Lens makers among our customers still dip and dry lenses by hand, and marks and fingerprints cause rejects. We want an enclosed automatic ultrasonic cleaning line that takes baskets of lenses dirty and hands them back clean and dry.

1. Volume is 12 lines a year. Aim for a works cost of USD 50,000 each.
2. Clean 600 lenses an hour, 50 to 65 mm in diameter. No lens may touch another.
3. The recipe is fixed: two detergent washes at 40 kHz and three rinses at 80 kHz, all with the lenses moving up and down by at least 30 mm, 20 times a minute. Then a withdrawal from pure water at a set speed between 2 and 10 mm/s, then fine-filtered hot air. Baths run at 50 °C.
4. A loaded basket weighs up to 25 kg, and every position may be full at once.
5. Operators load and unload standing at one long side, with their hands between 900 and 1,300 mm above the floor.
6. It must stand within 8.5 by 3.7 m, under a 3.3 m ceiling, and weigh no more than 3 t dry.
7. Site supplies: 380 V three-phase, 50 Hz, 35 kW; air at 0.5 MPa; pure water at 20 °C and 2 bar through a 3/4 inch pipe; a 1 1/2 inch drain.
8. The water plant can give 20 L/min in peaks, but the running average must stay under 200 L/h.
9. No exposed oil or grease above an open bath.
10. Heaters, ultrasonics and pumps must stop when a bath runs low, whatever the control software does.
11. Guards to ISO 14120 and ISO 14119. Nobody may reach moving parts while it runs. The supply must be lockable.
12. Pumps, filters and ultrasonic parts must be reachable without lifting out a tank.

---

**Six minutes a basket**

Sixty lenses fit a 460 by 380 mm basket: six rows 74 mm apart, ten lenses 24 mm apart. The largest lens keeps 9 mm from the next row. Two combs carry each lens, and two notches hold its rim at mid-height. Racks and combs are coated dark green.

At 600 lenses an hour, a basket must leave every 360 s. The slowest withdrawal takes 400 mm / 2 mm/s = 200 s, so the last bath sets the pace.

**A beam that moves seven baskets at once**

The recipe asks for six tanks. With a load and an unload place that makes eight stations, 840 mm apart.

One travelling hoist could serve them all. A transfer takes up to 3,200 mm of lifting at 140 mm/s and 1,760 mm of travel at 390 mm/s, or 27 s; with ramps, creeping and a slow rise through a spray I allow 90 s. Seven transfers, one of them sprayed, then take over 500 s, which is too long. A walking beam with seven hook frames makes them all in one 90 s move and travels only 880 mm.

The hooks are passive. They come down beside the lifting bars, shift 40 mm under them and rise. At their lowest they stay 60 mm or more above the water. A raised basket passes 185 mm over the tank rims.

**Fitting the room**

With both conveyors in line with the tanks, the line would be about 9.7 m long, before its cabinet. They therefore turn out to the front, and the hot-air tunnel stands over the unload conveyor.

An overhead carriage with a rigid lifting guide needs 800 mm above the raised arms: 2,305 + 800 = 3,105 mm, before carriage, roof and fan. So the masts stand behind the tanks, and arms reach forward through slots in a stainless splash wall. This also keeps chains, rails and gears away from the space over the baths.

**Lift and travel**

Seven baskets and an estimated 95 kg of beam and arms weigh (175 + 95) × 9.81 = 2,650 N. A 750 W worm gearmotor, 40:1, gives 3,700 N through two 08B chains. With all baskets full, each chain carries 1,325 N. On the 25 mm C45 shaft, 80 mm outside its bearing, that bends to 69 MPa before chain tension.

The arms are 40 by 60 by 2 mm stainless tube. At the beam, 245 N × 670 mm gives about 27 MPa. The payload loads each lift block with 1,717 N × 0.83 m / 0.2 m / 2 = 3.6 kN, a seventh of a size 25 profile guide's dynamic rating of about 26 kN.

Some 410 kg travels. Reaching 390 mm/s in 0.5 s takes 320 N, and the 370 W motor gives 775 N at a module 2 rack. A runaway brings 31 J of motion and 39 J from the drive; two 80 J absorbers wait at each end.

Machining a frame this long would be costly. Its four rail pads are milled separately, shimmed true and screwed on. Only the smaller carriage and beam have seats milled after welding.

**Moving lenses without a shaft seal**

A shaft through the tank wall would need a seal in hot detergent. Instead, cradles reach over the rims from a beam behind the wall. Two cams, 20 mm off centre, give 40 mm of stroke, 23 times a minute (1,400 / 60).

Five baskets and about 70 kg of beam and cradles need 1,910 N × 20 mm = 38 N m; the gearmotor is rated at 140. Weight alone returns the cradles, so the guides must not jam. The load hangs 500 mm from the rods and the bushes are 358 mm apart. At a friction of 0.1 the drag is 2 × 0.1 × 500 / 358 = 28% of the load, and the cradles still drop.

Each 10 mm fork carries 123 N. At its 28 mm deep arm, 430 mm from the basket's middle, the stress is 40 MPa.

**The slow withdrawal has its own axis**

If the beam did this pull, every bath would lose 200 s of its 360. A 200 W servo and a ball screw of 5 mm lead raise the last cradle instead. Basket and slide, at 45 kg, need 441 N of the 720 N available. After 400 mm the basket's floor is 20 mm above the water. The last hook frame is an open fork, which comes down round the raised basket.

**Water and heat from tight supplies**

Feeding tanks 4, 5 and 6 separately at 2 L/min would take 360 L/h. One 2 L/min feed enters tank 6 and cascades through tanks 5 and 4 over weirs 15 mm apart: 120 L/h. Fourteen 1.2 mm jets rinse each basket as it leaves tank 3. At 2 bar they pass about 12 L/min for 19 s, or 38 L/h.

Warming the feed by 30 K takes 2/60 × 4.19 × 30 = 4.2 kW, so tank 6 has a 6 kW heater. The others have 3 kW each, because 6 kW everywhere would add 15 kW to a full supply. The heater lies beside the basket, which is part of why the tanks are 700 mm wide.

Tanks 1 to 3 are pumped through 1 micron filters at 40 L/min. The suction lies 240 mm below the float switch. The floats pull relays on a hard-wired board that enables heater, generator and pump.

**Drying and handing over**

A 4.5 kW blower feeds an H13 filter and a plenum with one slot under each row of lenses. An air cylinder lifts the tunnel's end lid; it closes by its own 62 N.

Both conveyors pull a carrier with two chains. The basket's lifting bar arrives 1,155 mm above the floor.

**Twelve a year: saw, laser and fold**

This volume pays for no press tools or castings. The frame is sawn S235 tube, with 304 for the bearers and uprights next to the tanks, welded and its steel painted: 2 mm walls for posts, 3 mm for the base, 5 mm for the track beams. Panels are 1 mm DC01, laser-cut, folded and powder-coated, with 4 mm of play taken up by packing washers.

Tanks are 2 mm 304 sheet, laser-cut, folded and TIG-welded. Pipes are sawn or bent 304 tube. Cams are turned, induction-hardened and ground. Motors, profile guides, chains, valves and most electrical units are bought.

Most fixed feeders run in a rear tray; an energy chain feeds the carriage.

**Assembly and service**

The frame is welded first. The inner roof ties are screwed in late, so that tanks can come down from above. Cradles, pipes, rear panels, carriage, splash wall, conveyors and beam follow, then the rest of the skin, the tunnel and the cabinet.

Front lift-off doors open to the transducers under the tanks, rear ones to pumps, filters, generators and hoist. Most pipes part from their tanks at unions.

**Check against the brief**

- Cost: not costed against the USD 50,000; a priced parts list is due before release. Painted steel outside the wet zone, a single servo, worm gearmotors and an unmachined frame serve it.
- Output: the motion allows 600 lenses an hour, with 70 s of soaking before the slowest pull. Drying in about four minutes is to be tested.
- Lens spacing: 9 mm between rows. Within a row, thin lenses lean; their gap, estimated at 5 mm, is to be tested.
- Recipe: stroke (40 mm, 30 asked), rate (23 a minute, 20 asked) and frequencies met; withdrawal speed within the servo's range, up to 100 mm/s. Holding 50 °C is to be tested. Warming a 151 L wash bath from 20 °C takes about 1.8 h before losses.
- Basket load: met by the drives with all positions full; the tightest, the lift, needs 2,650 of 3,700 N. Cradle sag, estimated at 11 mm against 32 mm over the tank floor, is to be tested; over the baffle in tank 6 there are 27 mm.
- Hand height: met, 1,155 mm, between 900 and 1,300.
- Space: met, 7.57 by 3.33 m of 8.5 by 3.7, and 2.97 m high under 3.3, with doors shut.
- Mass: estimated at 2.5 t; to be weighed.
- Power: missed with everything on. The ratings add up to 35.2 kW against 35, and motors draw more than theirs. The controls must always keep one of the six heaters off, which isn't in the model yet. Actual draw is to be measured.
- Water: to be tested. Cascade and spray take about 158 L/h by calculation; the 42 L/h left must cover topping up and bath changes. With the fill valves shut, the peak is 2 + 12 = 14 of 20 L/min.
- Air and drain: met, 0.4 of 0.5 MPa and 1 1/2 inch.
- Oil and grease: met; chains, rails and gears stand behind the splash wall or below the rims. The roof fan does stand over tank 5, and condensate may drip from it: it needs a drip tray or another place.
- Low bath: the relay board acts without the software; that it stops each heater, generator and pump is to be tested.
- Guarding: missed. Twelve doors and twelve panes have coded switches and the main switch takes padlocks, but the load opening has no light curtain, both basket carriers travel in the open at the front, and a 150 mm gap remains beside the tunnel. All three need closing or sensing before use.
- Service access: met. Replacing a tank, however, means lifting out the roof, the beam and its drive, the splash wall and the cradles.

Two more points stay open. The unload end has no buffer, so a basket left there stops the line; add one, or ask the buyer whether each basket will be cleared in time. The frame, with the cabinet's plinth, is one 7.53 m weldment, which makes transport awkward; the buyer must confirm the way in, or it needs a bolted joint.

design.py (build123d, millimetres) builds the pieces and their assembly, and ends with product, the parts list, where each made piece names the folder of its shop programs. Its other words: bodies: what moves as one, the first standing still; joins: how the copies of a body hold; joints: a tree, each at 0 in the pose drawn; stops: copies that meet at the end of a range; couples: gears, screws, belts and cables; followers: pushed along until they touch; cables: drawn only; order: each copy with the way it comes from, and how far; show: about six seconds of the product at work; carries: the load of its use; yearly: how many are made in a year; spec: the ratings, loads, sizes and flows of such a product; drives: what moves each axis; tools: tool points with their payload. Part 1 of 5:

FILE: design.py
"""Enclosed ultrasonic lens cleaning line: a walking beam with seven hook frames steps baskets from a load conveyor through six tanks into a hot-air tunnel."""

import functools
import math
import re
from contextlib import contextmanager
from itertools import accumulate, pairwise

from build123d import *


# Enclosure
HEIGHT, DEPTH, POST = 2700, 1560, 60
BAY, END_BAY = 1250, 1000
POST_X = list(accumulate([POST / 2, END_BAY, BAY, BAY, BAY, BAY, END_BAY]))
POST_Y = [POST / 2, DEPTH / 2, DEPTH - POST / 2]
LENGTH = POST_X[-1] + POST / 2
MIDDLE = LENGTH / 2
BAY_X = [(a + b) / 2 for a, b in pairwise(POST_X)]
SIDE_Y = [(a + b) / 2 for a, b in pairwise(POST_Y)]
WIDE, NARROW, SIDE = BAY - POST, END_BAY - POST, DEPTH / 2 - 1.5 * POST  # clear openings
BASE = (100, 200)
LOWER, WINDOW, UPPER = (BASE[1], 1320), (1380, 2300), (2360, HEIGHT - POST)
FRAME_TUBE, STOUT_TUBE, BASE_TUBE, LIGHT_TUBE, SMALL_TUBE = (POST, POST, 2), (POST, POST, 3), (POST, 100, 3), (40, 40, 2), (30, 30, 2)
TRACK_TUBE, PLATE, SKIN, LINING = (POST, 100, 5), 12, 1, 1.2
PANEL_DEPTH, PANEL_PLAY, FOLD_PLAY, SCREW_DEPTH, SCREW_EDGE = 50, 4, 0.6, 42, 70  # panel screws
FOOT_PLATE, RIVET_NUT, WASHER = 20, 9, 1.6
GUARD_Z, GUARD_SCREWS, GUARD_THICK = {LOWER: 900, WINDOW: 1660}, 28, 16  # safety switches
ACTUATOR_X, ACTUATOR_GRIP, ACTUATOR_BRACKET = 32, 15, 14
PILOT, PASS = 3.8, 5.5  # holes for 4.8 tapping screws
FOOT_Y, ROOF_SCREW, TRACK_SCREW, TIE_SCREWS = 250, 150, 200, (24, 80)
DOOR_HEAD, DOOR_GAP, DOOR_DEPTH, DOOR_PIN, PIN = 35, 3, 20, 400, 10
PULL, PULL_CUT, PULL_X, PULL_Z = (130, 50), (118, 38), 350, {LOWER: 1150, WINDOW: 1550}
TRACK_BASE, TRACK_RIB, RIB_AT, GLASS, PANE_LAP = 2, 14, (2, 9.5, 17), 5, 25
PANES_AT = (-1, 1, -1, -1, -1, 1)  # the side of each bay to which both panes are pushed
PANES_OUT = (0, 15, 45, 110, 0, 80)  # how far each outer pane stands from wide open
PANE_PULL = (26, 70, 16)
FAN_AT, FAN_BORE, FAN_SCREWS = (5050, 600), 200, 260

# Stations and splash wall
PITCH = 840
STATION_X = [MIDDLE + PITCH * (k - 3.5) for k in range(8)]
STANCHION_X = [MIDDLE + PITCH * (k - 4) for k in range(9)]
TANK_X, LINE_Y = STATION_X[1:7], 450
WALL_Y, WALL, WALL_SCREW = 860, (1200, 2200), 12
SLOT, SLOT_FOOT = 100, 1410
BED = BASE[1] + POST  # top of the floor bearers
BEARER_Y, BEARER_X = (1055, 1440), (80, 6080)
RIM = 1108  # top of the tank bearers
BACK_LINING, SIDE_LINING, LINING_SCREW_Y, LINING_SCREW_Z = (BED + 2, RIM), (BASE[1], 1240), (200, 700), (470, 970)

# Tanks and pipes; ports are measured from the middle of a tank's floor
TANK, TANK_WALL, TANK_FLOOR = (700, 480, 550), 2, 560
TANK_BEARER_X, TANK_BEARER_Y, RIM_SCREW_Y = 375, (80, 800), 200
TROUGH, WEIR, WEIR_STEP = (500, 78, 200), (450, 510), 15
HEATER_AT, FLOAT_AT, PROBE_AT, INLET_AT, FILL_AT, EARTH_AT = (300, 80), (50, 310), (-50, 310), (-150, 240), (30, 25), (150, 300)
OUTLET_AT, SUCTION_AT, DRAIN_AT, BOX_X, BOX_SCREWS = (-200, 275), (-270, 70), (0, 200), 130, 150
TRANSDUCER_ROWS = (-110, 0, 110)
TRANSDUCERS = [(100 * (i - 2.5), y) for y in TRANSDUCER_ROWS for i in range(6)]
PIPE, SPRAY_PIPE, FILL_PIPE, DRAIN_PIPE, SUCTION_PIPE = (20, 2), (28, 2), (16, 1.5), (25, 2), (32, 2)
UNION, DRAIN_VALVE, FILL_VALVE, RETURN_VALVE, SUCTION_VALVE = 28, 110, 90, 90, 120  # lengths
FILL_MAIN, DRAIN_MAIN = (26.9, 2), (48.3, 2.6)  # 3/4 and 1 1/2 inch pipe, ISO 1127
FILL_MAIN_Y, DRAIN_MAIN_Z, SPRAY_X, SPRAY_AT, SPRAY_FEED_X = 1115, 330, 325, (310, 195), 150
PUMP_Y, PUMP_Z, FILTER_Z, SOCKET = 1190, 360, 520, 20
SKID, SKID_SCREW_X, PUMP_BOLTS, FILTER_BOLTS = 3, (-80, 80), [(x, y) for x in (-78, 78) for y in (80, 180)], (120, 240)

# Baskets and cradles
BASKET, BASKET_WALL, BAR_X, BAR_Z, ROD = (460, 380, 280), 1.5, 235, 630, 10
LENS_ROWS, LENS_CELLS = [74 * (i - 2.5) for i in range(6)], [24 * (j - 4.5) for j in range(10)]
LENS_DECK, DECK_WINDOW, DECK_NOTCH = (270, 48), (40, 240), (14, 3, 13.5)  # notch: mouth, root, depth
COMB_X, COMB_HEIGHT, COMB_END, COMB_NOTCH = 15, 34, 20, (14, 1.5, 11)
CRADLE_Z, FORK_X, FORK, FORK_TOP, FORK_ROOT = 660, 120, 10, 1190, 920

# Chain 08B on 19 teeth, bearings and worm gearmotors
CHAIN_PITCH, CHAIN_HEIGHT, CHAIN_WIDTH, TEETH = 12.7, 11.8, 17, 19  # ISO 606; the width is over the pins
CHAIN_R = CHAIN_PITCH / 2 / math.sin(math.pi / TEETH)
SHAFT, SMALL_SHAFT, LEAD_IN = 25, 20, 0.5
KEYS = {SHAFT: (8, 7, 4), SMALL_SHAFT: (6, 6, 3.5)}  # DIN 6885: width, height, depth in the shaft
KEY_LENGTH, LONG_KEY, COLLAR, WORM_WHEEL = 25, 80, 12, 1.55  # the wheel's diameter, in centre distances
PILLOW_HEIGHT, PILLOW_BOLTS, FLANGE_BOLTS = 36.5, 105, 90  # UCP205 and UCFL204
WORMS = {40: (100, 71, 75, 6, 28), 50: (120, 85, 85, 8, 4), 63: (144, 103, 95, 8, 4)}  # size: case, width, bolt circle, thread, neck

# Oscillation and slow pull
CAM_Y, CAM_Z, CAM_D, CAM_THROW, CAM_SPAN = 950, 560, 100, 20, (15, 51)
CAM_X, CAM_POST_X, CAM_MOTOR_POST, CAM_PILLOW = (STANCHION_X[2], STANCHION_X[5]), (2450, MIDDLE), 2780, -42
GUIDE_ROD, BUSH_BODY, BUSH_CIRCLE, BUSH_Z, ROLLER, ROD_TONGUE, CAM_SWITCH = 40, 56, 80, (702, 1060), 32, (1, 14), 46
ROLLER_Z = CAM_Z + CAM_THROW + CAM_D / 2 + ROLLER / 2
BUSH_FLANGE, BUSH_SPAN, ROD_PLAY, ROD_SPAN = (75, 10), (-32, 24), 0.1, (-20, FORK_TOP - POST - ROLLER_Z)
FLOAT_HOLES = {6: 9, 8: 11}  # by thread: what is screwed through these is set 1.5 either way
GUIDE_BRACE, TRAVEL_BRACE = 60, 30  # degrees from level
COLUMN_FACE = BEARER_Y[0] - POST / 2
SLOW_X, SLOW_Y, SLOW_ROD_X, SLOW_RANGE = TANK_X[5] + 230, 975, 85, (-5, 405)
SERVO_Z, SLOW_BED, SLOW_PLATE, SLOW_TOP, SLOW_ROD, SLOW_BAR = 941, 1033, 1166, 1719, 30, 250
SERVO_CIRCLE, THRUST_CIRCLE, NUT_CIRCLE, BUSHING_CIRCLE = 70, 50, 47, 60
SLOW_SWITCH_Z = (SLOW_PLATE - 6, SLOW_PLATE + 394)

# Walking beam
HOOK_Y, HOOK_R, HOOK_SEAT, HOOK_TOP, UNHOOK = 150, 15, 1925, 2215, 40
ARM_TUBE, ARM_Z, ARM_TIP = (40, 60, 2), 2275, 270
TRAVEL_RANGE, LIFT_RANGE = (-UNHOOK - 10, PITCH + 10), (-805, 5)
TRACK_Z, TRACK_Y = (1350, 2140), DEPTH - 2 * POST  # tracks, carriage and masts
GUIDE, BLOCK_BOLTS = 36, (57, 45)  # size 25 profile guide, ISO 12090
MAST_TUBE, MAST, BEAM_TUBE = (80, 120, 3), (1080, 2420), (80, 80, 3)
MAST_X = [x + UNHOOK / 2 for x in CAM_X]
MAST_Y = TRACK_Y - 2 * PLATE - GUIDE - MAST_TUBE[1] / 2
MAST_FACE = MAST_Y - MAST_TUBE[1] / 2
SLIDE_Y = MAST_FACE - 2 * PLATE - GUIDE
SEAT_DEPTH, RAIL_SEAT, BLOCK_SEAT, SHIM = 2, 23.1, 71, 2  # milled seats of the rails and blocks
TRAVEL_RAIL, TRAVEL_SCREWS, TRAVEL_PLATE, TRAVEL_BLOCK = (-45, 1015), range(-25, 1015, 60), (-50, 130), 85
TRAVEL_PAD, LIFT_PAD, PAD_SCREW_X, PAD_SCREWS = 80, 40, range(-15, 1015, 250), 60
LIFT_RAIL, LIFT_SCREWS, LIFT_PLATE, LIFT_BLOCKS = (45, 1185), range(75, 1185, 60), (860, 1245), (905, 1105)  # from the mast's foot
STOP_BUFFERS, STOP_OUT, STOP_LUG, BUFFER, ABSORBER, ABSORBER_OUT = 40, PLATE + GUIDE + PLATE / 2, 20, 20, (25, 1.5), 75
TRAVEL_WORK, LIFT_WORK, LIFT_VANE = (-UNHOOK, PITCH), (-800, 0), (880, 995)
LIMITS, LIMIT_OFF, LIMIT_BACK, SWITCH_GAP, SWITCH_LONG = (-80, 3), 14, 12, 3, 66  # limits: slow-down and overtravel switch, from each working end
LIFT_SHAFT_Z, LIFT_LINKS, LIFT_CHAIN_X, ANCHOR_Z = MAST[1] + PLATE + PILLOW_HEIGHT, 95.5, 80, 2150
LIFT_MOTOR_X, UPPER_TIE_Z = sum(MAST_X) / 2, 2360
MODULE, PINION_TEETH, BACKLASH, RACK_TEETH, RACK_SAG = 2, 40, 0.15, 159, 0.4  # sag: room for the loaded carriage to sink
RACK_Z, RACK_Y, RACK_SCREWS, RACK_SCREW_Z = MAST[0] - 8, MAST_Y - POST / 2 - 10, range(-850, 100, 225), 25
RACK_SPAN = (-143.5 * math.pi * MODULE, (RACK_TEETH - 143.5) * math.pi * MODULE)  # from the pinion
PINION_Z, TRAVEL_MOTOR_Y = RACK_Z - MODULE * PINION_TEETH / 2 - RACK_SAG, 1235

# Conveyors
CONVEYOR_WIDTH, CONVEYOR_Y, CONVEYOR_Z, CONVEYOR_WALL = 600, (-1217, 717), (390, 550), 3
CONVEYOR_CROSS_Y, CONVEYOR_LEG_Y = (520, 100, -440, -830), -1100
CONVEYOR_SHAFT_Y, CONVEYOR_SHAFT_Z, CONVEYOR_LINKS, CONVEYOR_CHAIN_X, CONVEYOR_TRACK_X = 650, sum(CONVEYOR_Z) / 2, 140.5, 190, 250
CONVEYOR_STROKE, FINGER_GAP, RUNNER, RUNNER_SCREW, CARRIER_Z = 1400, 30, 200, 70, 522
CONVEYOR_IDLER_Y, TAKE_UP, TAKE_UP_SCREWS, TENSION_Z = CONVEYOR_SHAFT_Y - CONVEYOR_LINKS * CHAIN_PITCH, (-22, 3), 60, 22
RUN_OUT_LINKS = 40  # the unload conveyor is this much longer, and ends outside the tunnel
RUN_OUT = RUN_OUT_LINKS * CHAIN_PITCH
CONVEYOR_INSIDE, STAND_X, STAND_SCREW = CONVEYOR_WIDTH / 2 - CONVEYOR_WALL, CONVEYOR_WIDTH / 2 - 20, 40

# Hot-air tunnel
TUNNEL_TUBE, TUNNEL_WIDE, TUNNEL_LONG, TUNNEL_Z = (50, 50, 2), 660, 1000, (90, 1265)
TUNNEL_LOWER, TUNNEL_UPPER = (140, 375), (425, 1215)
TUNNEL_X, TUNNEL_Y = TUNNEL_WIDE / 2 + 25, -TUNNEL_LONG / 2 - 50
TUNNEL_LUG_X = TUNNEL_X + 45
TUNNEL_ROOF_SCREWS, END_SKIRT, PORTAL_TOP = (-450, 0, 450), (100, 345), 1900
LID_Z, LID_STROKE, LID_SCREWS, CYLINDER_Z = (555, 1235), 630, range(-620, 621, 310), 42  # screws: from the shut lid's upper edge
DRYER_Y, DRYER_Z, PLENUM, BLOWER_BOLTS = -590, 150, (520, 520, 110), [(x, y) for x in (-125, 125) for y in (400, 520)]

# Control cabinet
CABINET, CABINET_Z, CABINET_WALL, CABINET_AJAR = (470, 620), (BASE[1], 1910), 1.5, 25
CABINET_FACE_X, CABINET_SCREW_X, CABINET_FOOT_X, CABINET_RETURN = -255, (-400, -100), -330, 45
MAIN_SWITCH_AT, MAIN_SWITCH_SCREWS, RESISTOR_AT, RESISTOR_SCREWS = (-185, 1530), 68, (110, 1130), 185
METERS = [(x, 1795) for x in (-126, -42, 42, 126)] + [(x, 1715) for x in (-42, 42)]
SCREEN_Z, SCREEN_CUT, METER_CUT, BUTTON_CUT = 1545, (212, 152), (45, 45), 22.5  # IEC 61554 and IEC 60947-5-1 cut-outs
BUTTONS = [(x, 1405) for x in (-93, -31, 31, 93)]
HINGE_AT, HINGE_Z = (-CABINET[0] - 8, 10), (450, 1650)
LAMPS, HANDLE_AT = [(y, 1790) for y in (220, 300, 380)], (550, 1080)
TOWER_AT, TOWER_CIRCLE, CONDUIT_AT = (-110, 100), 54, (-185, 400)
CHASSIS_X, DIN_Y, DIN_Z, DIN_SCREW = -30, 295, (1650, 1420, 830, 610, 410), 200
BOARD, BOARD_AT, BOARD_HOLES, BOARD_HOLE = (160, 90, 2), (260, 1130), (150, 80), 3.2
SUPPLY_AT, CHANNEL_AT = (-58, 37), [(22.5 * k - 63.75, -37) for k in range(6)]  # the board's terminals
CABLE_SLOT_Y, CABLE_Z, TRAY_Y = 585, (970, 1260), DEPTH - POST
CABLE_SLOT = (CABLE_Z[1] - CABLE_Z[0] + 50, 44)
GENERATOR_X, GENERATOR_Y, GENERATOR_SCREW = [200 + 165 * k for k in range(5)], sum(BEARER_Y) / 2, 155

UP, DOWN, LEFT, RIGHT, FRONT, BACK = (0, 0, 1), (0, 0, -1), (-1, 0, 0), (1, 0, 0), (0, -1, 0), (0, 1, 0)
CUT = Mode.SUBTRACT
CREAM, BLUE, GREY = "#dcd9c8 paint", "#3f9bd8 paint", "#b9bdae paint"
STAINLESS, STEEL, SHEET = "stainless steel 304", "mild steel S235", "steel DC01"


# ---------------------------------------------------------------- Features
# Each adds to the part that is being built. A span is (from, to), or one size about zero; "at" lists the two other coordinates.

WAYS = {"x": Vector(RIGHT), "y": Vector(BACK), "z": Vector(UP)}
PLANES = {"x": Plane.YZ, "y": Plane.XZ, "z": Plane.XY}


def ends(span):
    return sorted(span) if isinstance(span, (tuple, list)) else (-span / 2, span / 2)


def mid(span):
    return sum(ends(span)) / 2


def size(span):
    return ends(span)[1] - ends(span)[0]


def corners(a, b, centre=(0, 0)):
    return [(centre[0] + u, centre[1] + v) for u in ends(a) for v in ends(b)]


def on_circle(d, centre=(0, 0)):
    return corners(d / math.sqrt(2), d / math.sqrt(2), centre)


def prism(sketch, span, axis="z", mode=Mode.ADD):
    extrude(Pos(WAYS[axis] * ends(span)[0]) * PLANES[axis].location * sketch, size(span), dir=WAYS[axis], mode=mode)


def block(x, y, z, mode=Mode.ADD, r=0):
    with BuildSketch() as section:
        with Locations((mid(x), mid(y))):
            RectangleRounded(size(x), size(y), r) if r else Rectangle(size(x), size(y))
    prism(section.sketch, z, mode=mode)


def barrel(d, span, axis="z", at=((0, 0),), mode=Mode.ADD):
    with BuildSketch() as section:
        with Locations(*at):
            Circle(d / 2)
    prism(section.sketch, span, axis, mode)


def holes(d, span, axis="z", at=((0, 0),)):
    barrel(d, span, axis, at, CUT)


def slots(length, width, span, axis="z", at=((0, 0),), angle=0, mode=CUT):
    with BuildSketch() as section:
        with Locations(*at):
            SlotOverall(length, width, rotation=angle)
    prism(section.sketch, span, axis, mode)


def hexagon(flats, span, mode=Mode.ADD):
    with BuildSketch() as section:
        RegularPolygon(flats / 2, 6, major_radius=False)
    prism(section.sketch, span, mode=mode)


def outline(points, span, axis="z", mode=Mode.ADD, r=0):
    with BuildSketch() as section:
        Polygon(*points, align=None)
        if r:
            fillet(section.vertices(), r)
    prism(section.sketch, span, axis, mode)


def turned(points):
    """A half section (radius, z), revolved about z."""
    with BuildSketch(Plane.XZ) as section:
        Polygon(*points, align=None)
    revolve(section.sketch, Axis.Z)


def tube(stock, span, axis="z"):
    a, b, wall = stock
    with BuildSketch() as section:
        RectangleRounded(a, b, 2 * wall)
        RectangleRounded(a - 2 * wall, b - 2 * wall, wall, mode=CUT)
    prism(section.sketch, span, axis)


def pipe(stock, span, axis="z"):
    barrel(stock[0], span, axis)
    holes(stock[0] - 2 * stock[1], span, axis)


def folded(points, t, span, axis):
    """Sheet of thickness t to the left of a line with square corners, bent with an inside radius of t."""
    line = [Vector(p) for p in points]
    normals = [Vector(UP).cross((b - a).normalized()) for a, b in pairwise(line)]
    other = [p + n * t for p, n in zip(line, [normals[0], *(a + b for a, b in pairwise(normals)), normals[-1]])]
    with BuildSketch() as section:
        Polygon(*line, *other[::-1], align=None)
        for k, (a, b) in enumerate(pairwise(normals), 1):
            for corner, r in zip((line[k], other[k]), (2 * t, t) if a.cross(b).Z > 0 else (t, 2 * t)):
                fillet(section.vertices().sort_by_distance(corner)[0], r)
    prism(section.sketch, span, axis)


def channel(width, depth, t, span, axis):
    a, b = ends(width)
    folded([(a, depth), (a, 0), (b, 0), (b, depth)], t, span, axis)


def tray(width, height, depth, t):
    """A sheet on z = 0 with four flanges folded up."""
    channel(width, depth, t, height - 5 * t, "y")
    channel(height, depth, t, width - 5 * t, "x")


def bent(stock, points, radius):
    """Rod (d, 0) or tube (d, wall), bent at each corner of a line."""
    with BuildLine() as path:
        FilletPolyline(*points, radius=radius)
    with BuildSketch(Plane(points[0], z_dir=Vector(points[1]) - Vector(points[0]))) as section:
        Circle(stock[0] / 2)
        if stock[1]:
            Circle(stock[0] / 2 - stock[1], mode=CUT)
    sweep(section.sketch, path.wire())


def keyed_bore(d, span):
    """A bore along z with a DIN 6885 keyway toward +y."""
    width, height, sunk = KEYS[d]
    holes(d, span)
    block(width, (0, d / 2 + height - sunk + 0.3), span, CUT)


def keyed_shaft(d, span, seats, long_seats=()):
    """A shaft along z with lead-in chamfers and DIN 6885 key seats toward +y."""
    a, b = ends(span)
    turned([(0, a), (d / 2 - LEAD_IN, a), (d / 2, a + LEAD_IN), (d / 2, b - LEAD_IN), (d / 2 - LEAD_IN, b), (0, b)])
    for z in (*seats, *long_seats):
        slots(LONG_KEY if z in long_seats else KEY_LENGTH, KEYS[d][0], (d / 2 - KEYS[d][2], d), "y", [(0, z)], 90)


def barbs(width, cut, behind):
    """Two spring tongues with 0.6 barbs, on a body that snaps into a cut-out of that height."""
    for s in (-1, 1):
        outline([(s * (cut / 2 - 0.5), behind), (s * (cut / 2 + 0.6), behind), (s * (cut / 2 - 0.5), behind + 6)], width, "x")


# ---------------------------------------------------------------- Parts list and order of assembly

PIECES, MAKERS, PLACES, JOINS, ORDER = {}, {}, {}, [], []
BODIES, JOINTS, STOPS, COUPLES, DRIVES = {"frame": []}, [], [], [], []
open_steps, open_bodies = [ORDER], ["frame"]


def listed(entry):
    def enter(maker):
        folder = maker.__name__.removeprefix("make_")
        name = re.sub(r"\bm(?=\d)", "M", folder.replace("_", " ").capitalize())
        PIECES[name] = entry if "bought" in entry else {"folder": folder, **entry}
        MAKERS[name] = functools.cache(maker)
        MAKERS[name].piece = name
        return MAKERS[name]
    return enter


def made(material=STAINLESS, finish="stainless steel", **more):
    return listed({"material": material, "finish": finish, **more})


def bought(what, material="steel", finish="steel", **more):
    return listed({"bought": what, "material": material, "finish": finish, **more})


def thread(d, pitch, span, at=((0, 0),), male=False):
    return [{"male": male, "d": d, "pitch": pitch, "from": [x, y, span[0]], "to": [x, y, span[1]]} for x, y in at]


def facing(point, way):
    """A place whose z points that way; where that is level, its y points up."""
    return Plane(point, x_dir=Vector(UP).cross(Vector(way)) if abs(Vector(way).Z) < 0.9 else RIGHT, z_dir=way).location


def spot(place, *point):
    return (place * Pos(*point)).position


def toward(place, way):
    return tuple(round(v, 6) + 0 for v in spot(place, *way) - place.position)


def copy_of(piece, place, body=None, **joins):
    PLACES.setdefault(piece, []).append(place)
    name = f"{piece}-{len(PLACES[piece])}"
    BODIES.setdefault(body or open_bodies[-1], []).append(name)
    for how, others in joins.items():
        JOINS.extend([name, other, how] for other in ([others] if isinstance(others, str) else others))
    return name


def step(names, way, travel):
    """One step of assembly; way is a direction, or a list of straight moves outward."""
    open_steps[-1].append({"put": names, **({"path": way} if isinstance(way, list) else {"from": way, "travel": travel})})


def put(piece, place, way=UP, travel=100, body=None, **joins):
    name = copy_of(piece, place, body, **joins)
    step([name], way, travel)
    return name


def put_unit(fixed, moving, place, body, way=UP, travel=100, turned_to=None, **joins):
    """A bought unit of a fixed and a moving part; the joins are the moving part's."""
    names = [copy_of(fixed, place), copy_of(moving, turned_to or place, body, **joins)]
    step(names, way, travel)
    return names


def screws(piece, place, points, way=UP, travel=30, then=()):
    """Screws whose heads bear at these points of a place, driven from that way of it; then: how they are brought there."""
    out = toward(place, way)
    return [put(piece, place * facing(point, way), [tuple(Vector(out) * travel), *then] if then else out, travel) for point in points]


@contextmanager
def riding(body):
    open_bodies.append(body or open_bodies[-1])
    yield
    open_bodies.pop()


@contextmanager
def group(name, way=UP, travel=100, body=None):
    """What is put inside is built on the bench, and then fitted as one."""
    open_steps.append([])
    with riding(body):
        yield
    steps = open_steps.pop()
    open_steps[-1].append({"group": name, "steps": steps})
    step(["@" + name], way, travel)


def hinge(name, on, at, axis, **more):
    JOINTS.append({"name": name, "type": "hinge", "on": on, "moves": name, "at": at, "axis": axis, **more})


def slide(name, on, moves, at, axis, span, stops=(), **more):
    JOINTS.append({"name": name, "type": "slide", "on": on, "moves": moves, "at": at, "axis": axis, "range": span, **more})
    STOPS.extend({"joint": name, "at": end, "between": pair} for end, pair in zip(span, stops))


def copies(piece):
    return [place * MAKERS[piece]() for place in PLACES[piece]]


# ---------------------------------------------------------------- Standard and shared parts

CAP_HEADS = {3: (5.5, 2.5), 5: (8.5, 4), 6: (10, 5), 8: (13, 6), 10: (16, 8), 12: (18, 10)}


def cap_screw(d, length):
    with BuildPart() as p:
        barrel(d, (-length, 0))
        barrel(CAP_HEADS[d][0], (0, d))
        hexagon(CAP_HEADS[d][1], (0.45 * d, d), CUT)
    return p.part


def washer_screw(d, length, washer):
    """It bears on z = 0 with its captive washer."""
    with BuildPart() as p:
        barrel(d, (WASHER - length, 0))
        barrel(washer, (0, WASHER))
        barrel(CAP_HEADS[d][0], (WASHER, WASHER + d))
        hexagon(CAP_HEADS[d][1], (WASHER + 0.45 * d, WASHER + d), CUT)
    return p.part


def set_screw(d, length):
    with BuildPart() as p:
        turned([(0, -length), (d / 2 - 0.6, -length), (d / 2, 0.6 - length), (d / 2, 0), (0, 0)])
        hexagon(d / 2, (-0.65 * d, 0), CUT)
    return p.part


def tapping_screw(length):
    with BuildPart() as p:
        turned([(0, -length), (0.5, -length), (2.4, 3.8 - length), (2.4, 0), (4.55, 0), (4.55, 2.3), (3, 4), (0, 4)])
        block(4.6, 1, (1.8, 4), CUT)
        block(1, 4.6, (1.8, 4), CUT)
    return p.part


@bought("ISO4762 M3x6", STAINLESS, "stainless steel")
def make_screw_m3x6():
    return cap_screw(3, 6)


@bought("ISO4762 M5x16", STAINLESS, "stainless steel")
def make_screw_m5x16():
    return cap_screw(5, 16)


@bought("ISO4762 M5x25", STAINLESS, "stainless steel")
def make_screw_m5x25():
    return cap_screw(5, 25)


@bought("ISO4762 M5x30", STAINLESS, "stainless steel")
def make_screw_m5x30():
    return cap_screw(5, 30)


@bought("ISO4762 M6x12", STAINLESS, "stainless steel")
def make_screw_m6x12():
    return cap_screw(6, 12)


@bought("ISO4762 M6x16", STAINLESS, "stainless steel")
def make_screw_m6x16():
    return cap_screw(6, 16)


@bought("ISO4762 M6x20", STAINLESS, "stainless steel")
def make_screw_m6x20():
    return cap_screw(6, 20)


@bought("ISO4762 M6x25", STAINLESS, "stainless steel")
def make_screw_m6x25():
    return cap_screw(6, 25)


@bought("ISO4762 M6x30", STAINLESS, "stainless steel")
def make_screw_m6x30():
    return cap_screw(6, 30)


@bought("ISO4762 M6x45", STAINLESS, "stainless steel")
def make_screw_m6x45():
    return cap_screw(6, 45)


@bought("ISO4762 M8x20", STAINLESS, "stainless steel")
def make_screw_m8x20():
    return cap_screw(8, 20)


@bought("ISO4762 M8x25", STAINLESS, "stainless steel")
def make_screw_m8x25():
    return cap_screw(8, 25)


@bought("ISO4762 M10x20", STAINLESS, "stainless steel")
def make_screw_m10x20():
    return cap_screw(10, 20)


@bought("ISO4762 M10x25", STAINLESS, "stainless steel")
def make_screw_m10x25():
    return cap_screw(10, 25)


@bought("ISO4762 M12x40", STAINLESS, "stainless steel")
def make_screw_m12x40():
    return cap_screw(12, 40)


@bought("socket cap screw M6x25 with captive washer 18, DIN 6900", STAINLESS, "stainless steel", threads=thread(6, 1, (0, WASHER - 25), male=True))
def make_washer_screw_m6x25():
    return washer_screw(6, 25, 18)


@bought("socket cap screw M8x14 with captive washer 18, DIN 6900", STAINLESS, "stainless steel", threads=thread(8, 1.25, (0, WASHER - 14), male=True))
def make_washer_screw_m8x14():
    return washer_screw(8, 14, 18)


@bought("socket cap screw M8x25 with captive washer 18, DIN 6900", STAINLESS, "stainless steel", threads=thread(8, 1.25, (0, WASHER - 25), male=True))
def make_washer_screw_m8x25():
    return washer_screw(8, 25, 18)


@bought("ISO4026 M8x12")
def make_set_screw():
    return set_screw(8, 12)


@bought("TAPPING 4.8x13", STAINLESS, "stainless steel")
def make_sheet_screw():
    return tapping_screw(13)


@bought("TAPPING 4.8x25", STAINLESS, "stainless steel")
def make_long_sheet_screw():
    return tapping_screw(25)


def key(d, length=KEY_LENGTH):
    width, height, sunk = KEYS[d]
    with BuildPart() as p:
        slots(length, width, (d / 2 - sunk, d / 2 - sunk + height), "y", angle=90, mode=Mode.ADD)
    return p.part


@bought("parallel key DIN 6885 A 8x7x25")
def make_key():
    return key(SHAFT)


@bought("parallel key DIN 6885 A 8x7x80")
def make_long_key():
    return key(SHAFT, LONG_KEY)


@bought("parallel key DIN 6885 A 6x6x25")
def make_small_key():
    return key(SMALL_SHAFT)


def sprocket_teeth():
    with BuildSketch() as section:
        Circle(CHAIN_R + 2.5)
        with PolarLocations(CHAIN_R, TEETH):
            Circle(4.3, mode=CUT)
    prism(section.sketch, 7.2)


def sprocket(bore):
    with BuildPart() as p:
        sprocket_teeth()
        barrel(50, (0, 24))
        keyed_bore(bore, 60)
        holes(8, (-30, 0), "y", [(0, 16)])
    return p.part


HUB_THREAD = [{"male": False, "d": 8, "pitch": 1.25, "from": [0, -25, 16], "to": [0, -9, 16]}]


def chain(links):
    """A closed chain round two sprockets, the second that many pitches along y."""
    apart = links * CHAIN_PITCH
    with BuildPart() as p:
        for r, mode in ((CHAIN_R + CHAIN_HEIGHT / 2, Mode.ADD), (CHAIN_R - CHAIN_HEIGHT / 2, CUT)):
            slots(apart + 2 * r, 2 * r, CHAIN_WIDTH, at=[(0, apart / 2)], angle=90, mode=mode)
        slots(apart + 2 * CHAIN_R + 5.1, 2 * CHAIN_R + 5.1, 7.75, at=[(0, apart / 2)], angle=90)
    return p.part


def gearmotor(worm, motor, length):
    """A worm reducer on its output face z = 0, with the motor along x, and its fan cowl and terminal box."""
    case, width, circle, bolt, neck = WORMS[worm]
    z, start = neck + width / 2, case / 2
    with BuildPart() as p:
        block(case, (-case / 2, worm + 36), (neck, neck + width), r=16)
        barrel(circle + 16, (0, neck))
        barrel(60, (start, start + 14), "x", [(worm, z)])
        barrel(motor, (start + 14, start + 26), "x", [(worm, z)])
        with BuildSketch() as fins:
            with Locations((worm, z)):
                Circle(motor / 2 - 10)
                with PolarLocations(motor / 2 - 9, 16):
                    Rectangle(14, 3)
        prism(fins.sketch, (start + 26, start + 0.7 * length), "x")
        barrel(motor, (start + 0.7 * length, start + length), "x", [(worm, z)])
        block((start + 40, start + 120), (worm - 38, worm + 38), (z, z + motor / 2 + 30), r=6)
        holes(40.1, (0, neck + width))
        holes(WORM_WHEEL * worm + 2, (z - 12, z + 12))
        holes(bolt, (0, 16), at=on_circle(circle))
    return p.part


def hollow_shaft(worm, bore):
    """The reducer's output: a keyed hollow shaft with its worm wheel and a clamp collar."""
    _, width, _, _, neck = WORMS[worm]
    span = (-0.5, neck + width + COLLAR)
    with BuildPart() as p:
        barrel(40, span)
        barrel(WORM_WHEEL * worm, [neck + width / 2 + z for z in (-12, 12)])
        barrel(50, (neck + width + 1, span[1]))
        keyed_bore(bore, span)
    return p.part


def worm_threads(worm):
    _, _, circle, bolt, _ = WORMS[worm]
    return thread(bolt, {6: 1, 8: 1.25}[bolt], (0, 16), on_circle(circle))


def worm_holes(worm, span):
    holes(44, span)
    holes(WORMS[worm][3] + (1 if worm > 40 else 0.6), span, at=on_circle(WORMS[worm][2]))


def worm_screws(piece, worm, place, grip):
    screws(piece, place, [(x, y, -grip) for x, y in on_circle(WORMS[worm][2])], DOWN, 50)


PILLOW = "pillow block ball bearing UCP205, sealed, with clamp collar"


@bought(PILLOW, "cast iron", "#2f5d50 paint", grams=620)
def make_pillow_block():
    with BuildPart() as p:
        barrel(69, 26)
        block(140, (-PILLOW_HEIGHT, 15 - PILLOW_HEIGHT), 38)
        holes(34, 40)
        holes(12, (-40, 0), "y", [(x, 0) for x in ends(PILLOW_BOLTS)])
    return p.part


@bought(PILLOW)
def make_pillow_ring():
    with BuildPart() as p:
        pipe((34, 4.5), 34)
    return p.part


def pillow_screws(place, then=()):
    screws("Screw M10x25", place, [(x, 15 - PILLOW_HEIGHT, 0) for x in ends(PILLOW_BOLTS)], BACK, then=then)


@bought("inductive proximity switch M12x1, 24 V, 8 mm, for 100 C", STAINLESS, "stainless steel", grams=35, threads=thread(12, 1, (0, -SWITCH_LONG), male=True))
def make_proximity_switch():
    with BuildPart() as p:
        barrel(12, (-SWITCH_LONG, 0))
        barrel(10, (0, 12))
    return p.part


def nut(d, flats, height):
    with BuildPart() as p:
        hexagon(flats, (0, height))
        holes(d, (0, height))
    return p.part


@bought("lock nut M12x1", STAINLESS, "stainless steel", threads=thread(12, 1, (0, 4)))
def make_switch_nut():
    return nut(12, 17, 4)


SWITCHES = {}


def put_switch(axis, place, way, travel=100):
    SWITCHES.setdefault(axis, []).append(place)
    put("Proximity switch", place, way, travel)


@bought("levelling foot M20 x 115, pad 80", finish="zinc steel", grams=620, threads=thread(20, 2.5, (30, 130), male=True))
def make_levelling_foot():
    with BuildPart() as p:
        turned([(0, 0), (40, 0), (40, 6), (16, 16), (10, 16), (10, 129), (9, 130), (0, 130)])
        hexagon(24, (16, 30))
    return p.part


@bought("ISO4035 M20", finish="zinc steel")
def make_foot_nut():
    return nut(20, 30, 10)


def foot_plate():
    with BuildPart() as p:
        block(POST, POST, (-FOOT_PLATE, 0))
        holes(20, (-FOOT_PLATE, 0))
    return p.part


@made(STEEL, CREAM)
def make_foot_plate():
    return foot_plate()


@made()
def make_stand_foot_plate():
    return foot_plate()


@bought("knurled blind rivet nut M6, flush head", finish="zinc steel", threads=thread(6, 1, (0, -14)))
def make_rivet_nut():
    return plain_pipe((RIVET_NUT, 1.5), (-14, 0))


@bought("weld-on earth stud M10 with ring terminal and nut", STAINLESS, "stainless steel")
def make_earth_stud():
    with BuildPart() as p:
        barrel(22, (0, 5))
        hexagon(16, (5, 13))
        barrel(10, (0, 18))
    return p.part


def fit_rivet_nut(point, way, into):
    put("Rivet nut", facing(point, way), way, 30, crimp=into)


def fit_foot(x, y, z, under, piece="Foot plate"):
    put(piece, Pos(x, y, z), DOWN, 30, weld=under)
    put("Foot nut", facing((x, y, z - FOOT_PLATE), DOWN), DOWN, 30)
    put("Levelling foot", Pos(x, y, 0), DOWN, 60)


# ---------------------------------------------------------------- Frame: MIG-welded tube, painted after welding

def screw_heights(*bands):
    return [z for a, b in bands for z in (a + SCREW_EDGE, b - SCREW_EDGE)]


POST_HOLES = [(SCREW_DEPTH - POST / 2, z - LOWER[0]) for z in screw_heights(LOWER, WINDOW, UPPER) + [z + v for z in GUARD_Z.values() for v in ends(GUARD_SCREWS)]]
ROOF_SCREW_X = [x for a, b in pairwise(POST_X) for x in (a + ROOF_SCREW, b - ROOF_SCREW)]


def plain_tube(stock, span, axis):
    with BuildPart() as p:
        tube(stock, span, axis)
    return p.part


def strut(length, mitres):
    """Light tube along x, with its ends cut at these angles."""
    with BuildPart() as p:
        tube(LIGHT_TUBE, (-POST, length + POST), "x")
        outline([(x + y * math.tan(math.radians(mitre)), y) for x, mitre, s in zip((0, length), mitres, (-1, 1)) for y in ends(POST)[::s]], POST, mode=Mode.INTERSECT)
    return p.part


@made(STEEL, CREAM)
def make_base_rail():
    end = STATION_X[7] - MIDDLE
    with BuildPart() as p:
        tube(BASE_TUBE, (0, MIDDLE), "x")
        holes(PIN, (40, 50), at=[(x - MIDDLE + u, 0) for x in BAY_X[3:] for u in (-DOOR_PIN, DOOR_PIN)])
        holes(RIVET_NUT, (40, 50), at=[(end + s * (STAND_X + STAND_SCREW), 0) for s in (-1, 1)])
        holes(RIVET_NUT, (-30, -20), "y", [(end + s * TUNNEL_LUG_X, 0) for s in (-1, 1)])
    return p.part


@made(STEEL, CREAM)
def make_base_cross():
    with BuildPart() as p:
        tube(BASE_TUBE, (POST, DEPTH - POST), "y")
        holes(22, (-50, -40), at=[(0, FOOT_Y), (0, DEPTH - FOOT_Y)])
        holes(RIVET_NUT, (40, 50), at=[(0, y) for y in LINING_SCREW_Y])
    return p.part


@made(STEEL, CREAM)
def make_post():
    with BuildPart() as p:
        tube(FRAME_TUBE, (0, UPPER[1] - LOWER[0]))
        holes(PILOT, POST, "x", POST_HOLES)
        holes(PILOT, (20, 30), "y", [(x, HEIGHT - TIE_SCREWS[1] - LOWER[0]) for x in ends(TIE_SCREWS[0])])
    return p.part


@made(STEEL, CREAM)
def make_corner_post():
    with BuildPart() as p:
        tube(FRAME_TUBE, (0, UPPER[1] - LOWER[0]))
        holes(PILOT, (20, 30), "x", POST_HOLES)
        holes(PILOT, (20, 30), "y", POST_HOLES)
    return p.part


def bay_rail(width, pins=False):
    with BuildPart() as p:
        tube(FRAME_TUBE, width, "x")
        holes(PILOT, (20, 30), at=[(x, SCREW_DEPTH - POST / 2) for x in ends(width - 2 * TRACK_SCREW)])
        if pins:
            holes(PIN, (20, 30), at=[(-DOOR_PIN, 0), (DOOR_PIN, 0)])
    return p.part


@made(STEEL, CREAM)
def make_wide_rail():
    return bay_rail(WIDE, pins=True)


@made(STEEL, CREAM)
def make_narrow_rail():
    return bay_rail(NARROW)


@made(STEEL, CREAM)
def make_side_rail():
    return plain_tube(FRAME_TUBE, SIDE, "y")


@made(STEEL, CREAM)
def make_top_rail():
    with BuildPart() as p:
        tube(FRAME_TUBE, (0, MIDDLE), "x")
        holes(PILOT, (20, 30), at=[(x - MIDDLE, 0) for x in ROOF_SCREW_X if x > MIDDLE])
    return p.part


@made(STEEL, CREAM)
def make_roof_cross():
    return plain_tube(FRAME_TUBE, (POST, DEPTH - POST), "y")


@made(SHEET, CREAM)
def make_roof_tie():
    long = DEPTH - 2 * POST - FOLD_PLAY
    with BuildPart() as p:
        channel(POST, 30, 2, long - 10, "y")
        channel(long, TIE_SCREWS[1] + 15, 2, POST - 10, "x")
        holes(PASS, long, "y", [(x, TIE_SCREWS[1]) for x in ends(TIE_SCREWS[0])])
    return p.part


def keeper(width):
    with BuildPart() as p:
        block(width - 20, (0, 3), (-50, 0))
    return p.part


@made(STEEL, CREAM)
def make_door_keeper():
    return keeper(WIDE)


@made(STEEL, CREAM)
def make_narrow_keeper():
    return keeper(NARROW)


@bought("cone-pointed locating pin 10 x 20")
def make_door_pin():
    """Its plain end, below z = 0, stands in a hole of the rail."""
    with BuildPart() as p:
        turned([(0, -8), (PIN / 2 - 1, -8), (PIN / 2, -7), (PIN / 2, 5), (0.5, 12), (0, 12)])
    return p.part


PUMPED, SPRAYED, CASCADED = (0, 1, 2), 2, (4, 5)  # a cascaded tank overflows into the one before it, the others to the drain
# The bays that have a lift-off door, by wall and band; those in the rear wall reach pumps, generators and hoist
DOOR_BAYS = {(FRONT, LOWER): (1, 2, 3, 4), (FRONT, WINDOW): (), (BACK, LOWER): (0, 1, 2, 3, 4), (BACK, WINDOW): (1, 2, 4)}
PUMP_X = [TANK_X[k] + OUTLET_AT[0] for k in PUMPED]
SHELF_SCREW_X = (GENERATOR_X[0] - 95, GENERATOR_X[-1] + 95)


@made(STEEL, CREAM)
def make_floor_bearer():
    with BuildPart() as p:
        tube(FRAME_TUBE, BEARER_X, "x")
        holes(PILOT, (20, 30), at=[(x + u, 0) for x in PUMP_X for u in SKID_SCREW_X] + [(x, 0) for x in SHELF_SCREW_X])
    return p.part


@made(STEEL, CREAM)
def make_wall_bearer():
    return plain_tube(FRAME_TUBE, (0, 4 * PITCH + 40), "x")


@made()
def make_stanchion():
    with BuildPart() as p:
        tube(LIGHT_TUBE, (0, WALL[1] - BED))
        holes(PILOT, (15, 20), "y", [(x, z - BED) for x in (-WALL_SCREW, WALL_SCREW) for z in screw_heights(BACK_LINING, WALL)])
        holes(PILOT, (-20, -15), "y", [(x, z - BED) for x in (-8, 8) for z in LINING_SCREW_Z])
    return p.part


@made()
def make_lining_rail():
    return plain_tube(LIGHT_TUBE, PITCH - 40, "x")


@made()
def make_long_tank_bearer():
    with BuildPart() as p:
        tube(LIGHT_TUBE, 6 * PITCH + 10, "x")
        holes(PILOT, (-20, -15), at=[(x - MIDDLE + BOX_X + u, 0) for x in TANK_X for u in ends(BOX_SCREWS)])
    return p.part


@made()
def make_tank_bearer():
    with BuildPart() as p:
        tube(LIGHT_TUBE, (TANK_BEARER_Y[0] + 20 - LINE_Y, TANK_BEARER_Y[1] - 20 - LINE_Y), "y")
        holes(PILOT, (15, 20), at=[(0, -RIM_SCREW_Y), (0, RIM_SCREW_Y)])
    return p.part


@made(STEEL, CREAM)
def make_track_beam():
    with BuildPart() as p:
        tube(TRACK_TUBE, 4 * BAY + POST, "x")
        holes(6, (-30, -20), "y", [(x - MIDDLE + u, z) for x in MAST_X for u in PAD_SCREW_X for z in ends(PAD_SCREWS)])
    return p.part


@made(STEEL, CREAM)
def make_plinth_rail():
    with BuildPart() as p:
        tube(BASE_TUBE, (-CABINET[0], 0), "x")
        holes(22, (-50, -40), at=[(CABINET_FOOT_X, 0)])
        holes(RIVET_NUT, (40, 50), at=[(x, 0) for x in CABINET_SCREW_X])
    return p.part


@made(SHEET, CREAM)
def make_cable_tray():
    with BuildPart() as p:
        channel(size(CABLE_Z) + 10, 25, 1.5, BAY - 10, "x")
        slots(200, 12, 4, at=[(250 * k, 0) for k in range(-2, 3)], angle=90)  # for cable ties
    return p.part


PLINTH_Y = (POST / 2, CABINET[1] - POST / 2)
HALVES = (Rot(Z=180), Rot())


def half_at(pair, x):
    return [name for name, reaches in zip(pair, (x <= MIDDLE, x >= MIDDLE)) if reaches]


def fit_frame():
    sides = (POST_Y[0], POST_Y[2])
    bases, posts = [], []
    for y in sides:
        first = put("Base rail", Pos(MIDDLE, y, mid(BASE)) * HALVES[0])
        bases.append([first, put("Base rail", Pos(MIDDLE, y, mid(BASE)), weld=first)])
        if y == sides[0]:
            crosses = [put("Base cross", Pos(x, 0, mid(BASE)), weld=half_at(bases[0], x)) for x in POST_X]
    JOINS.extend([cross, rail, "weld"] for cross, x in zip(crosses, POST_X) for rail in half_at(bases[1], x))
    for cross, x in zip(crosses, POST_X):
        for y in (FOOT_Y, DEPTH - FOOT_Y):
            fit_foot(x, y, BASE[0], cross)
    for y, beside in zip(PLINTH_Y, (bases[0][0], crosses[0])):
        fit_foot(CABINET_FOOT_X, y, BASE[0], put("Plinth rail", Pos(0, y, mid(BASE)), weld=beside))
    for y in BEARER_Y:
        put("Floor bearer", Pos(0, y, BED - POST / 2), weld=crosses[1:6])
    bearers = [put("Wall bearer", Pos(MIDDLE, WALL_Y - 10, BED - POST / 2) * turn, weld=on) for turn, on in zip(HALVES, (crosses[1:4], crosses[3:6]))]
    stanchions = [put("Stanchion", Pos(x, WALL_Y - 20, BED), weld=half_at(bearers, x)) for x in STANCHION_X]
    for k in (0, 7):
        put("Lining rail", Pos(STATION_X[k], WALL_Y - 20, RIM - 20), FRONT, weld=stanchions[k:k + 2])
    for y, base, out, turns in zip(sides, bases, (FRONT, BACK), ((0, 0, 90), (270, 180, 180))):
        kinds = [("Corner post", turns[0]), *[("Post", turns[1])] * 5, ("Corner post", turns[2])]
        row = [put(kind, Pos(x, y, LOWER[0]) * Rot(Z=turn), weld=half_at(base, x)) for x, (kind, turn) in zip(POST_X, kinds)]
        posts.append(row)
        for k, x in enumerate(BAY_X):
            kind, place = "Narrow rail" if k in (0, 5) else "Wide rail", Pos(x, y) * Rot(Z=turns[1])
            sill = put(kind, place * Pos(Z=LOWER[1] + POST / 2), out, weld=row[k:k + 2])
            head = put(kind, place * Pos(Z=WINDOW[1] + POST / 2) * Rot(Y=180), out, weld=row[k:k + 2])
            for band, under, over in ((LOWER, half_at(base, x), sill), (WINDOW, sill, head)):
                if k in DOOR_BAYS[out, band]:
                    put("Door keeper" if k else "Narrow keeper", place * Pos(0, DOOR_DEPTH + 0.5 - POST / 2, band[1]), out, weld=over)
                    for u in (-DOOR_PIN, DOOR_PIN):
                        put("Door pin", Pos(x + u, y, band[0]), weld=under)
    for k, out, turn in ((0, LEFT, -90), (6, RIGHT, 90)):
        centre = put("Post", Pos(POST_X[k], POST_Y[1], LOWER[0]) * Rot(Z=turn), weld=crosses[k])
        if not k:
            put("Earth stud", facing((POST, POST_Y[1], GUARD_Z[LOWER]), RIGHT), RIGHT, weld=centre)
        JOINS.append([f"Roof cross-{2 if k else 1}", centre, "weld"])
        for y, row in zip(SIDE_Y, posts):
            for z in (LOWER[1], WINDOW[1]):
                put("Side rail", Pos(POST_X[k], y, z + POST / 2), out, weld=[centre, row[k]])
    longs = [put("Long tank bearer", Pos(MIDDLE, y, RIM - 20), way, weld=on) for y, way, on in zip(TANK_BEARER_Y, (BACK, FRONT), (posts[0][1:6], stanchions[1:8]))]
    for x in TANK_X:
        for u in (-TANK_BEARER_X, TANK_BEARER_X):
            put("Tank bearer", Pos(x + u, LINE_Y, RIM - 20), weld=longs)
    for z in TRACK_Z:
        put("Track beam", Pos(MIDDLE, TRACK_Y + POST / 2, z), FRONT, weld=posts[1][1:6])
    for k in range(1, 5):
        put("Cable tray", facing((BAY_X[k], TRAY_Y, mid(CABLE_Z)), FRONT), FRONT, weld=posts[1][k:k + 2])
    for y, row in zip(sides, posts):
        for turn, on in zip(HALVES, (row[:4], row[3:])):
            put("Top rail", Pos(MIDDLE, y, HEIGHT - POST / 2) * turn, weld=on)
    for x in (POST_X[0], POST_X[6]):
        put("Roof cross", Pos(x, 0, HEIGHT - POST / 2), weld=half_at(["Top rail-1", "Top rail-2"], x) + half_at(["Top rail-3", "Top rail-4"], x))


# ---------------------------------------------------------------- Tanks, TIG-welded and passivated
# Tanks 1 to 3 are filtered. Their pumps draw 240 below the float, so that it stops them before they draw air; topping up skims the bath over its weir.
# The bars over tank 3 rinse each basket with fresh water while the hoist creeps up through their jets.
# Pure water enters under the baffle of tank 6, which has no pump, and cascades through tanks 5 and 4.

TANK_HALF, TANK_BACK, TANK_TOP = TANK[0] / 2, TANK[1] / 2 + TANK_WALL, TANK[2]
APRON = POST + 2 - LINE_Y  # the rims reach the front posts and form the deck
TROUGH_FLOOR = TANK_TOP - TROUGH[2] - TANK_WALL
BOSS_LENGTH, HEATER_BOSS, PROBE_BOSS = 20, (48, 33, 2), (33, 20, 1.5)  # outside, thread, pitch
GASKET = 2
SEATED = BOSS_LENGTH + 0.8 * GASKET
JET, JET_DIP = 1.2, 30


@made()
def make_tank_floor():
    with BuildPart() as p:
        folded([(APRON, TANK_TOP - TANK_WALL), (-TANK_BACK, TANK_TOP - TANK_WALL), (-TANK_BACK, -TANK_WALL), (TANK_BACK, -TANK_WALL)], TANK_WALL, TANK[0], "x")
        holes(DRAIN_PIPE[0] - 2 * DRAIN_PIPE[1], 6, at=[DRAIN_AT])
    return p.part


def tank_side(s):
    rim = [(s * TANK_HALF, TANK_TOP - 6), (s * TANK_HALF, TANK_TOP), (s * (PITCH / 2 - 2), TANK_TOP)]
    with BuildPart() as p:
        folded(rim[::-s], TANK_WALL, 2 * TANK_BACK, "y")
        block((s * TANK_HALF, s * (TANK_HALF + TANK_WALL)), 2 * TANK_BACK, (-TANK_WALL, TANK_TOP - 6))
        block((s * (TANK_HALF + 7), rim[2][0]), (APRON, WALL_Y - 42 - LINE_Y), (TANK_TOP - TANK_WALL, TANK_TOP))
        holes(PASS, (TANK_TOP - 4, TANK_TOP), at=[(s * TANK_BEARER_X, y) for y in (-RIM_SCREW_Y, RIM_SCREW_Y)])
    return p.part


@made()
def make_tank_left_wall():
    return tank_side(-1)


@made()
def make_tank_right_wall():
    return tank_side(1)


REAR_WALL = (TANK_BACK - TANK_WALL, TANK_BACK)


def rear_wall():
    block(TANK[0], REAR_WALL, (0, TANK_TOP))
    block(TROUGH[0] - 40, REAR_WALL, WEIR, CUT)
    holes(35, REAR_WALL, "y", [HEATER_AT])
    holes(22, REAR_WALL, "y", [FLOAT_AT, PROBE_AT])
    holes(PIPE[0] - 2 * PIPE[1], REAR_WALL, "y", [INLET_AT])
    holes(FILL_PIPE[0] - 2 * FILL_PIPE[1], REAR_WALL, "y", [FILL_AT])


@made()
def make_tank_rear_wall():
    with BuildPart() as p:
        rear_wall()
    return p.part


@made()
def make_pumped_rear_wall():
    with BuildPart() as p:
        rear_wall()
        holes(SUCTION_PIPE[0] - 2 * SUCTION_PIPE[1], REAR_WALL, "y", [SUCTION_AT])
    return p.part


@made()
def make_trough():
    with BuildPart() as p:
        folded([(0, 0), (TROUGH[1], 0), (TROUGH[1], TROUGH[2])], TANK_WALL, TROUGH[0], "x")
        holes(PIPE[0] - 2 * PIPE[1], 6, at=[(OUTLET_AT[0], OUTLET_AT[1] - TANK_BACK)])
    return p.part


@made()
def make_trough_end():
    with BuildPart() as p:
        block(TANK_WALL, (0, TROUGH[1]), (0, TROUGH[2]))
    return p.part


@made()
def make_weir_strip():
    with BuildPart() as p:
        block(TROUGH[0] - 20, (-TANK_WALL, 0), (-3 * WEIR_STEP, 0))
    return p.part

def boss(d, tapped):
    with BuildPart() as p:
        turned([(tapped / 2, 0), (d / 2, 0), (d / 2, BOSS_LENGTH - 1), (d / 2 - 1, BOSS_LENGTH), (tapped / 2, BOSS_LENGTH)])
    return p.part


@made()
def make_heater_boss():
    return boss(*HEATER_BOSS[:2])


@made()
def make_probe_boss():
    return boss(*PROBE_BOSS[:2])


@bought("weld screw DIN 34817 M10 x 12", STAINLESS, "stainless steel", threads=thread(10, 1.5, (4, 16), male=True))
def make_transducer_stud():
    with BuildPart() as p:
        barrel(10, (0, 16))
        barrel(22, (0, 4))
    return p.part


def transducer(face):
    with BuildPart() as p:
        turned([(5, 4.5), (11.5, 4.5), (11.5, 0), (face / 2, 0), (face / 2, 4), (19, 24), (19, 48), (8, 48), (8, 56), (0, 56), (0, 19), (5, 19)])
        block(6, (0, 28), (29, 31))  # solder tag
    return p.part


@bought("ultrasonic transducer 40 kHz 60 W", "aluminium", "aluminium", grams=420, threads=thread(10, 1.5, (4.5, 19)))
def make_wash_transducer():
    return transducer(55)


@bought("ultrasonic transducer 80 kHz 60 W", "aluminium", "aluminium", grams=380, threads=thread(10, 1.5, (4.5, 19)))
def make_rinse_transducer():
    return transducer(45)


def heater():
    with BuildPart() as p:
        barrel(33, (-18, 0))
        hexagon(46, (0, 20))
        barrel(42, (20, 70))
        barrel(8, (-400, -18), at=on_circle(20))
    return p.part


@bought("screw-plug immersion heater M33x2, 380 V 3000 W, with thermostat and thermal fuse", STAINLESS, "stainless steel", grams=1300, threads=thread(33, 2, (0, -18), male=True))
def make_heater():
    return heater()


@bought("screw-plug immersion heater M33x2, 380 V 6000 W, with thermostat and thermal fuse", STAINLESS, "stainless steel", grams=1300, threads=thread(33, 2, (0, -18), male=True))
def make_feed_heater():
    return heater()


def probe(d, length):
    with BuildPart() as p:
        barrel(20, (-16, 0))
        hexagon(27, (0, 10))
        barrel(16, (10, 30))
        barrel(d, (-length, -16))
    return p.part


@bought("side-entry float switch M20x1.5, 24 V", STAINLESS, "stainless steel", grams=110, threads=thread(20, 1.5, (0, -16), male=True))
def make_float_switch():
    return probe(17, 58)


@bought("Pt100 temperature probe M20x1.5", STAINLESS, "stainless steel", grams=90, threads=thread(20, 1.5, (0, -16), male=True))
def make_temperature_probe():
    return probe(6, 56)


@bought("resistivity cell M20x1.5, 0.01/cm", STAINLESS, "stainless steel", grams=110, threads=thread(20, 1.5, (0, -16), male=True))
def make_resistivity_cell():
    return probe(12, 56)


@bought("flat gasket EPDM 33 x 45 x 2", "rubber EPDM", "black rubber")
def make_heater_gasket():
    return plain_pipe((45, 5.9), (0, GASKET))


@bought("flat gasket EPDM 20 x 27 x 2", "rubber EPDM", "black rubber")
def make_probe_gasket():
    return plain_pipe((27, 3.4), (0, GASKET))


@bought("terminal box IP65 with 16 terminals and glands", "ABS", "grey plastic", grams=300)
def make_terminal_box():
    with BuildPart() as p:
        block(110, 40, (-80, 0), r=5)
        block(BOX_SCREWS + 16, 24, (-3, 0), r=5)
        holes(PASS, 8, at=[(x, 0) for x in ends(BOX_SCREWS)])
    return p.part


BAFFLE, VENT_AT = (560, 470, 45), (-262, 215)


@made()
def make_slow_pull_baffle():
    with BuildPart() as p:
        channel(BAFFLE[0], BAFFLE[2], TANK_WALL, (-TANK[1] / 2, BAFFLE[1] - TANK[1] / 2 - 5), "y")
        folded([(0, 0), (BAFFLE[1] - TANK[1] / 2, 0), (BAFFLE[1] - TANK[1] / 2, BAFFLE[2])], TANK_WALL, BAFFLE[0] - 10, "x")
        slots(400, 12, 6)
        holes(9, 6, at=[(VENT_AT[0], -VENT_AT[1])])
    return p.part


def bent_piece(stock, points, radius):
    with BuildPart() as p:
        bent(stock, points, radius)
    return p.part


def plain_pipe(stock, span):
    with BuildPart() as p:
        pipe(stock, span)
    return p.part


def disc(d):
    with BuildPart() as p:
        barrel(d, (0, 2))
    return p.part


# Lines of the bent pipes, all but the vent and the fill main from the middle of a tank's floor: stock, corners, radius
PUMP_AT = (OUTLET_AT[0], PUMP_Y - LINE_Y, PUMP_Z - TANK_FLOOR)
FILTER_PORT = (INLET_AT[0], PUMP_AT[1] - 45, INLET_AT[1])
SPRAY_Z, SPRAY_TIP = TANK_TOP + SPRAY_PIPE[0] / 2, -TANK_BACK - 40
JETS = [Plane((s * SPRAY_X, y, SPRAY_Z), z_dir=Vector(-s, 0, 0).rotate(Axis.Y, -s * JET_DIP)) for s in (-1, 1) for y in range(-180, 181, 60)]
MAIN_Z, MAIN_SUNK = DRAIN_MAIN_Z - TANK_FLOOR, 15
FILL_VALVE_Y, DRAIN_SPAN = FILL_MAIN_Y - LINE_Y - 8 - FILL_VALVE, (OUTLET_AT[0] - 40, 70)  # span: from the first tank and from the last
VENT = ((12, 1.5), [(0, 0, 0), (0, 0, 498), (0, -90, 498), (0, -90, 445)], 25)
SUCTION = (SUCTION_PIPE, [(SUCTION_AT[0], y, SUCTION_AT[1]) for y in (TANK_BACK + UNION, 405)] + [(PUMP_AT[0], y, PUMP_AT[2]) for y in (405, PUMP_AT[1] - 40 - SUCTION_VALVE)], 65)
CASCADE = (PIPE, [(*OUTLET_AT, TROUGH_FLOOR - UNION), (*OUTLET_AT, INLET_AT[1]), (-330, 350, INLET_AT[1]), (INLET_AT[0] - PITCH, 350, INLET_AT[1]), (INLET_AT[0] - PITCH, TANK_BACK + UNION, INLET_AT[1])], 40)
OVERFLOW = (PIPE, [(*OUTLET_AT, TROUGH_FLOOR - UNION), (*OUTLET_AT, -40), (OUTLET_AT[0], DRAIN_AT[1], -115), (OUTLET_AT[0], DRAIN_AT[1], MAIN_Z + MAIN_SUNK)], 50)
SPRAY_FEED = (FILL_PIPE, [(SPRAY_FEED_X, y, z) for y, z in [(FILL_VALVE_Y, FILL_AT[1]), (420, FILL_AT[1]), (420, SPRAY_AT[1]), (SPRAY_AT[0] + 9, SPRAY_AT[1])]], 40)
SPRAY_BARS = (SPRAY_PIPE, [(s * SPRAY_X, y, z) for s in (-1, 1) for y, z in [SPRAY_AT, (SPRAY_AT[0], SPRAY_Z), (SPRAY_TIP, SPRAY_Z)][::s]], 60)
DRAIN_TAIL = (DRAIN_MAIN, [(DRAIN_SPAN[1], DRAIN_AT[1], MAIN_Z), (330, DRAIN_AT[1], MAIN_Z), (330, 800, MAIN_Z), (330, 800, 60 - TANK_FLOOR)], 150)
FILL_LINE = (FILL_MAIN, [(-40, 0, 0), (5 * PITCH + 150, 0, 0), (5 * PITCH + 150, 0, -180)], 60)
FILL_TAPS = [PITCH * k + FILL_AT[0] for k in range(6)] + [PITCH * SPRAYED + SPRAY_FEED_X]


@made()
def make_vent_pipe():
    return bent_piece(*VENT)


@made()
def make_suction_pipe():
    return bent_piece(*SUCTION)
